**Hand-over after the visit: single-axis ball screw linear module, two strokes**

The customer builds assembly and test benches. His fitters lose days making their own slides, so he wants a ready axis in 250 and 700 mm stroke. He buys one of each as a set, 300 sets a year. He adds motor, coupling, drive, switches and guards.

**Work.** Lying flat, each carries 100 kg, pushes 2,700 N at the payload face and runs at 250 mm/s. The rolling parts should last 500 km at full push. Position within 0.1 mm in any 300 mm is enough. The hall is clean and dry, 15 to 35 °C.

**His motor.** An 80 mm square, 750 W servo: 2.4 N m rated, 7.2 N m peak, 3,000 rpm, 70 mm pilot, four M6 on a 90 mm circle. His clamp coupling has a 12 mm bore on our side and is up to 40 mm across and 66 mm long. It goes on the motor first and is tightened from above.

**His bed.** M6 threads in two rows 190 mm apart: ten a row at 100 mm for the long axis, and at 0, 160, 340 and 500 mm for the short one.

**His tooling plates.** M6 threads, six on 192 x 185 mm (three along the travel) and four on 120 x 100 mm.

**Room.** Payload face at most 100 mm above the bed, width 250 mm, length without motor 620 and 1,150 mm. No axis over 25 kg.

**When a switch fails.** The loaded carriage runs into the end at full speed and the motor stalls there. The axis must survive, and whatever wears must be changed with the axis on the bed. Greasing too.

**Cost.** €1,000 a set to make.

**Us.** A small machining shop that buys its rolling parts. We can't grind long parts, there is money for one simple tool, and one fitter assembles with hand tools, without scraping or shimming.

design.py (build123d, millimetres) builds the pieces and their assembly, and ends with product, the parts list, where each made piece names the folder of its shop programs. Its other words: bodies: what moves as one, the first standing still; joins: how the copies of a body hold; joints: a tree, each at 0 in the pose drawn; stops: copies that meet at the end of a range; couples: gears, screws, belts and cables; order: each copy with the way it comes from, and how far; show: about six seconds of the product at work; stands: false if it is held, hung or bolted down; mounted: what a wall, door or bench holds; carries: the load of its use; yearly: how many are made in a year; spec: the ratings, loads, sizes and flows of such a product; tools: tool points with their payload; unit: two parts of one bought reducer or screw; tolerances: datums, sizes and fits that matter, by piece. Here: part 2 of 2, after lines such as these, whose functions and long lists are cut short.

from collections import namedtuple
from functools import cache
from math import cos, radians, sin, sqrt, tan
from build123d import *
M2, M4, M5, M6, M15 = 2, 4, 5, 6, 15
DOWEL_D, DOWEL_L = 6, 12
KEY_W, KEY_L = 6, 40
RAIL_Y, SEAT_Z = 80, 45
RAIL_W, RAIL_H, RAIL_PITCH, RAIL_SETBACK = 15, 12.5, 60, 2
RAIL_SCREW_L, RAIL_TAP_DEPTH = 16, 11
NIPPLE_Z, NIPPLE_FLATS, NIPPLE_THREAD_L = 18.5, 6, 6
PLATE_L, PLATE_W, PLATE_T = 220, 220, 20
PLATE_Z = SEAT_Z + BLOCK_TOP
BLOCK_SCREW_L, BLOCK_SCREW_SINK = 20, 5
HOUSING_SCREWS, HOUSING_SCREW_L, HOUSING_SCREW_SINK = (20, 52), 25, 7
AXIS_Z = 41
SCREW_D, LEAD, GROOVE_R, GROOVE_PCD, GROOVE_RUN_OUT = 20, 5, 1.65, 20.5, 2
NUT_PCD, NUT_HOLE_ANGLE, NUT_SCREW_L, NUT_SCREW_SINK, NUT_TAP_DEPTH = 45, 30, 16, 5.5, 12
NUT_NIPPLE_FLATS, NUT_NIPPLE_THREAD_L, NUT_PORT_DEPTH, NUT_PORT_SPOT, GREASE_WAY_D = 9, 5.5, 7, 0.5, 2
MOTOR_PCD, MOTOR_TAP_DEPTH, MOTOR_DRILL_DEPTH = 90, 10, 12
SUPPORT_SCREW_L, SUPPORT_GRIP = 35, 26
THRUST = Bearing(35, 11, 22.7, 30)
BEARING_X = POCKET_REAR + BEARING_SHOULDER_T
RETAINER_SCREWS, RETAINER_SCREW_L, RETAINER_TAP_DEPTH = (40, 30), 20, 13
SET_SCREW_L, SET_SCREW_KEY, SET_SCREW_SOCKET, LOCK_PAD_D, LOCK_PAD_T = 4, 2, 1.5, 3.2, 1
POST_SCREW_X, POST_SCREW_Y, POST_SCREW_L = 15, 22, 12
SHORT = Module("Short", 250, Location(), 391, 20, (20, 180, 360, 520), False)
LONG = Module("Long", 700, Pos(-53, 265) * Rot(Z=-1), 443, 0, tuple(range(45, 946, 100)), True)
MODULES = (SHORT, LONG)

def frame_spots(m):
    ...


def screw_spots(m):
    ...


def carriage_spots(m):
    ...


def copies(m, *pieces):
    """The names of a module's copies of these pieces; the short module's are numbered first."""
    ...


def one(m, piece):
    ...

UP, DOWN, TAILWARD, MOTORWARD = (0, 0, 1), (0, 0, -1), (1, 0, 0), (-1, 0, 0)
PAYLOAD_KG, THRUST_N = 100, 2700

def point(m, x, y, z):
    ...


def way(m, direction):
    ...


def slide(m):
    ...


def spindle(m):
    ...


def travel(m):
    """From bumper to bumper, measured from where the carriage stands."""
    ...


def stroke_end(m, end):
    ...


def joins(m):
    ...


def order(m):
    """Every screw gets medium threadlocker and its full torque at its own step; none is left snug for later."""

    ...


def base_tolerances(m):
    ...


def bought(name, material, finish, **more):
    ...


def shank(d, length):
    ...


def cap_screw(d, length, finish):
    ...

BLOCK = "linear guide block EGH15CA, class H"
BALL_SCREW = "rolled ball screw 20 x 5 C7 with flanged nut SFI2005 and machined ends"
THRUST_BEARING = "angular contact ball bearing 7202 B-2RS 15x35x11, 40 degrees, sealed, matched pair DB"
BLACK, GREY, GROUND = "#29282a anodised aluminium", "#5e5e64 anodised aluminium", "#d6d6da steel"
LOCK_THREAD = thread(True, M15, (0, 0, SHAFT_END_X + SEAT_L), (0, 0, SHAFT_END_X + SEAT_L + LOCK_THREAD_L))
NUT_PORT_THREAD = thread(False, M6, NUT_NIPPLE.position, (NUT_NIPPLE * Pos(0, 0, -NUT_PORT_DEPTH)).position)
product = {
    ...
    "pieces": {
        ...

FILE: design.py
        "Block nipple": bought(BLOCK, "brass", "chrome", threads=shank(M4, NIPPLE_THREAD_L)),
        "Block elbow nipple": bought(BLOCK, "brass", "chrome", threads=shank(M4, NIPPLE_THREAD_L)),
        "Block plug": bought(BLOCK, "PA6", "#c8281e plastic", threads=shank(M4, NIPPLE_THREAD_L)),
        "Short ball screw": bought(BALL_SCREW, "steel", GROUND, threads=[LOCK_THREAD]),
        "Long ball screw": bought(BALL_SCREW, "steel", GROUND, threads=[LOCK_THREAD]),
        "Ball nut": bought(BALL_SCREW, "steel", "steel", threads=[NUT_PORT_THREAD]),
        "Nut wiper": bought(BALL_SCREW, "acetal (POM)", "black plastic"),
        "Ball deflector": bought(BALL_SCREW, "acetal (POM)", "orange plastic"),
        "Nut nipple": bought(BALL_SCREW, "brass", "chrome", threads=shank(M6, NUT_NIPPLE_THREAD_L)),
        "Thrust bearing outer ring": bought(THRUST_BEARING, "bearing steel 100Cr6", "steel", grams=31),
        "Thrust bearing inner ring": bought(THRUST_BEARING, "bearing steel 100Cr6", "steel", grams=15),
        "Tail bearing outer ring": {"bought": "BEARING 6002"},
        "Tail bearing inner ring": {"bought": "BEARING 6002"},
        "Circlip": bought("circlip DIN 471 15x1", "spring steel", "blackened steel", flexible=True),
        "Lock pad": bought("brass thread protector pad for M4", "brass", "brass"),
        "Set screw": {"bought": f"ISO4026 M4x{SET_SCREW_L}", "finish": "blackened steel"},
        "Rail screw": cap_screw(M4, RAIL_SCREW_L, "blackened steel"),
        "Support screw": cap_screw(M6, SUPPORT_SCREW_L, "blackened steel"),
        "Nut screw": cap_screw(M5, NUT_SCREW_L, "blackened steel"),
        "Post screw": cap_screw(M5, POST_SCREW_L, "blackened steel"),
        "Retainer screw": cap_screw(M5, RETAINER_SCREW_L, "zinc steel"),
        "Block screw": cap_screw(M4, BLOCK_SCREW_L, "zinc steel"),
        "Housing screw": cap_screw(M6, HOUSING_SCREW_L, "zinc steel"),
        "Housing key": bought(f"parallel key DIN 6885 A {KEY_W}x{KEY_W}x{KEY_L}", "steel C45", "steel"),
        "Support dowel": {"bought": f"ISO2338 {DOWEL_D}x{DOWEL_L}"},
        "Label": bought("self-adhesive warning label 80 x 15", "PET", "#f2d21b plastic"),
    },
    "bodies": {
        "frame": [name for m in MODULES for name in copies(m, *frame_spots(m))],
        **{slide(m): copies(m, *carriage_spots(m)) for m in MODULES},
        **{spindle(m): copies(m, *screw_spots(m)) for m in MODULES},
    },
    "joins": [join for m in MODULES for join in joins(m)],
    "joints": [joint for m in MODULES for joint in (
        {"name": slide(m), "type": "slide", "on": "frame", "moves": slide(m),
         "at": point(m, m.carriage_x, 0, SEAT_Z + RAIL_H), "axis": way(m, TAILWARD), "range": travel(m)},
        {"name": spindle(m), "type": "hinge", "on": "frame", "moves": spindle(m),
         "at": point(m, BEARING_X + THRUST.width, 0, AXIS_Z), "axis": way(m, TAILWARD)})],
    "stops": [{"joint": slide(m), "at": end, "between": [one(m, "Nut housing"), bumper]}
              for m in MODULES for end, bumper in zip(travel(m), copies(m, "Bumper"))],
    "couples": [{"follows": spindle(m), "drive": slide(m), "ratio": -360 / LEAD,
                 "between": copies(m, f"{m.name} ball screw", "Ball nut"), "unit": True} for m in MODULES],
    "order": [step for m in MODULES for step in order(m)],
    "show": [
        {"move": {slide(SHORT): stroke_end(SHORT, 0), slide(LONG): stroke_end(LONG, 1)}, "seconds": 1.8},
        {"move": {slide(SHORT): stroke_end(SHORT, 1), slide(LONG): stroke_end(LONG, 0)}, "seconds": 2.9},
        {"move": {slide(SHORT): 0, slide(LONG): 0}, "seconds": 1.3},
    ],
    "tools": [{"on": one(m, f"{m.name} plate"), "at": point(m, m.carriage_x, 0, PLATE_Z + PLATE_T), "payload_kg": PAYLOAD_KG} for m in MODULES],
    "carries": [{"on": copies(m, f"{m.name} plate"), "newtons": 9.81 * PAYLOAD_KG} for m in MODULES],
    "tolerances": {f"{m.name} base": base_tolerances(m) for m in MODULES},
    "stands": False,
    "mounted": [one(m, f"{m.name} base") for m in MODULES],
    "spec": {
        "grams": 33000,
        "loads": [load for m in MODULES for load in (
            {"on": one(m, f"{m.name} plate"), "newtons": THRUST_N, "way": way(m, MOTORWARD)},
            {"joint": slide(m), "newtons": THRUST_N})],  # the thrust at work, and stalled on a bumper
        "mates": [[one(m, "Motor bracket"), f"PCD {MOTOR_PCD}"] for m in MODULES],
    },
}
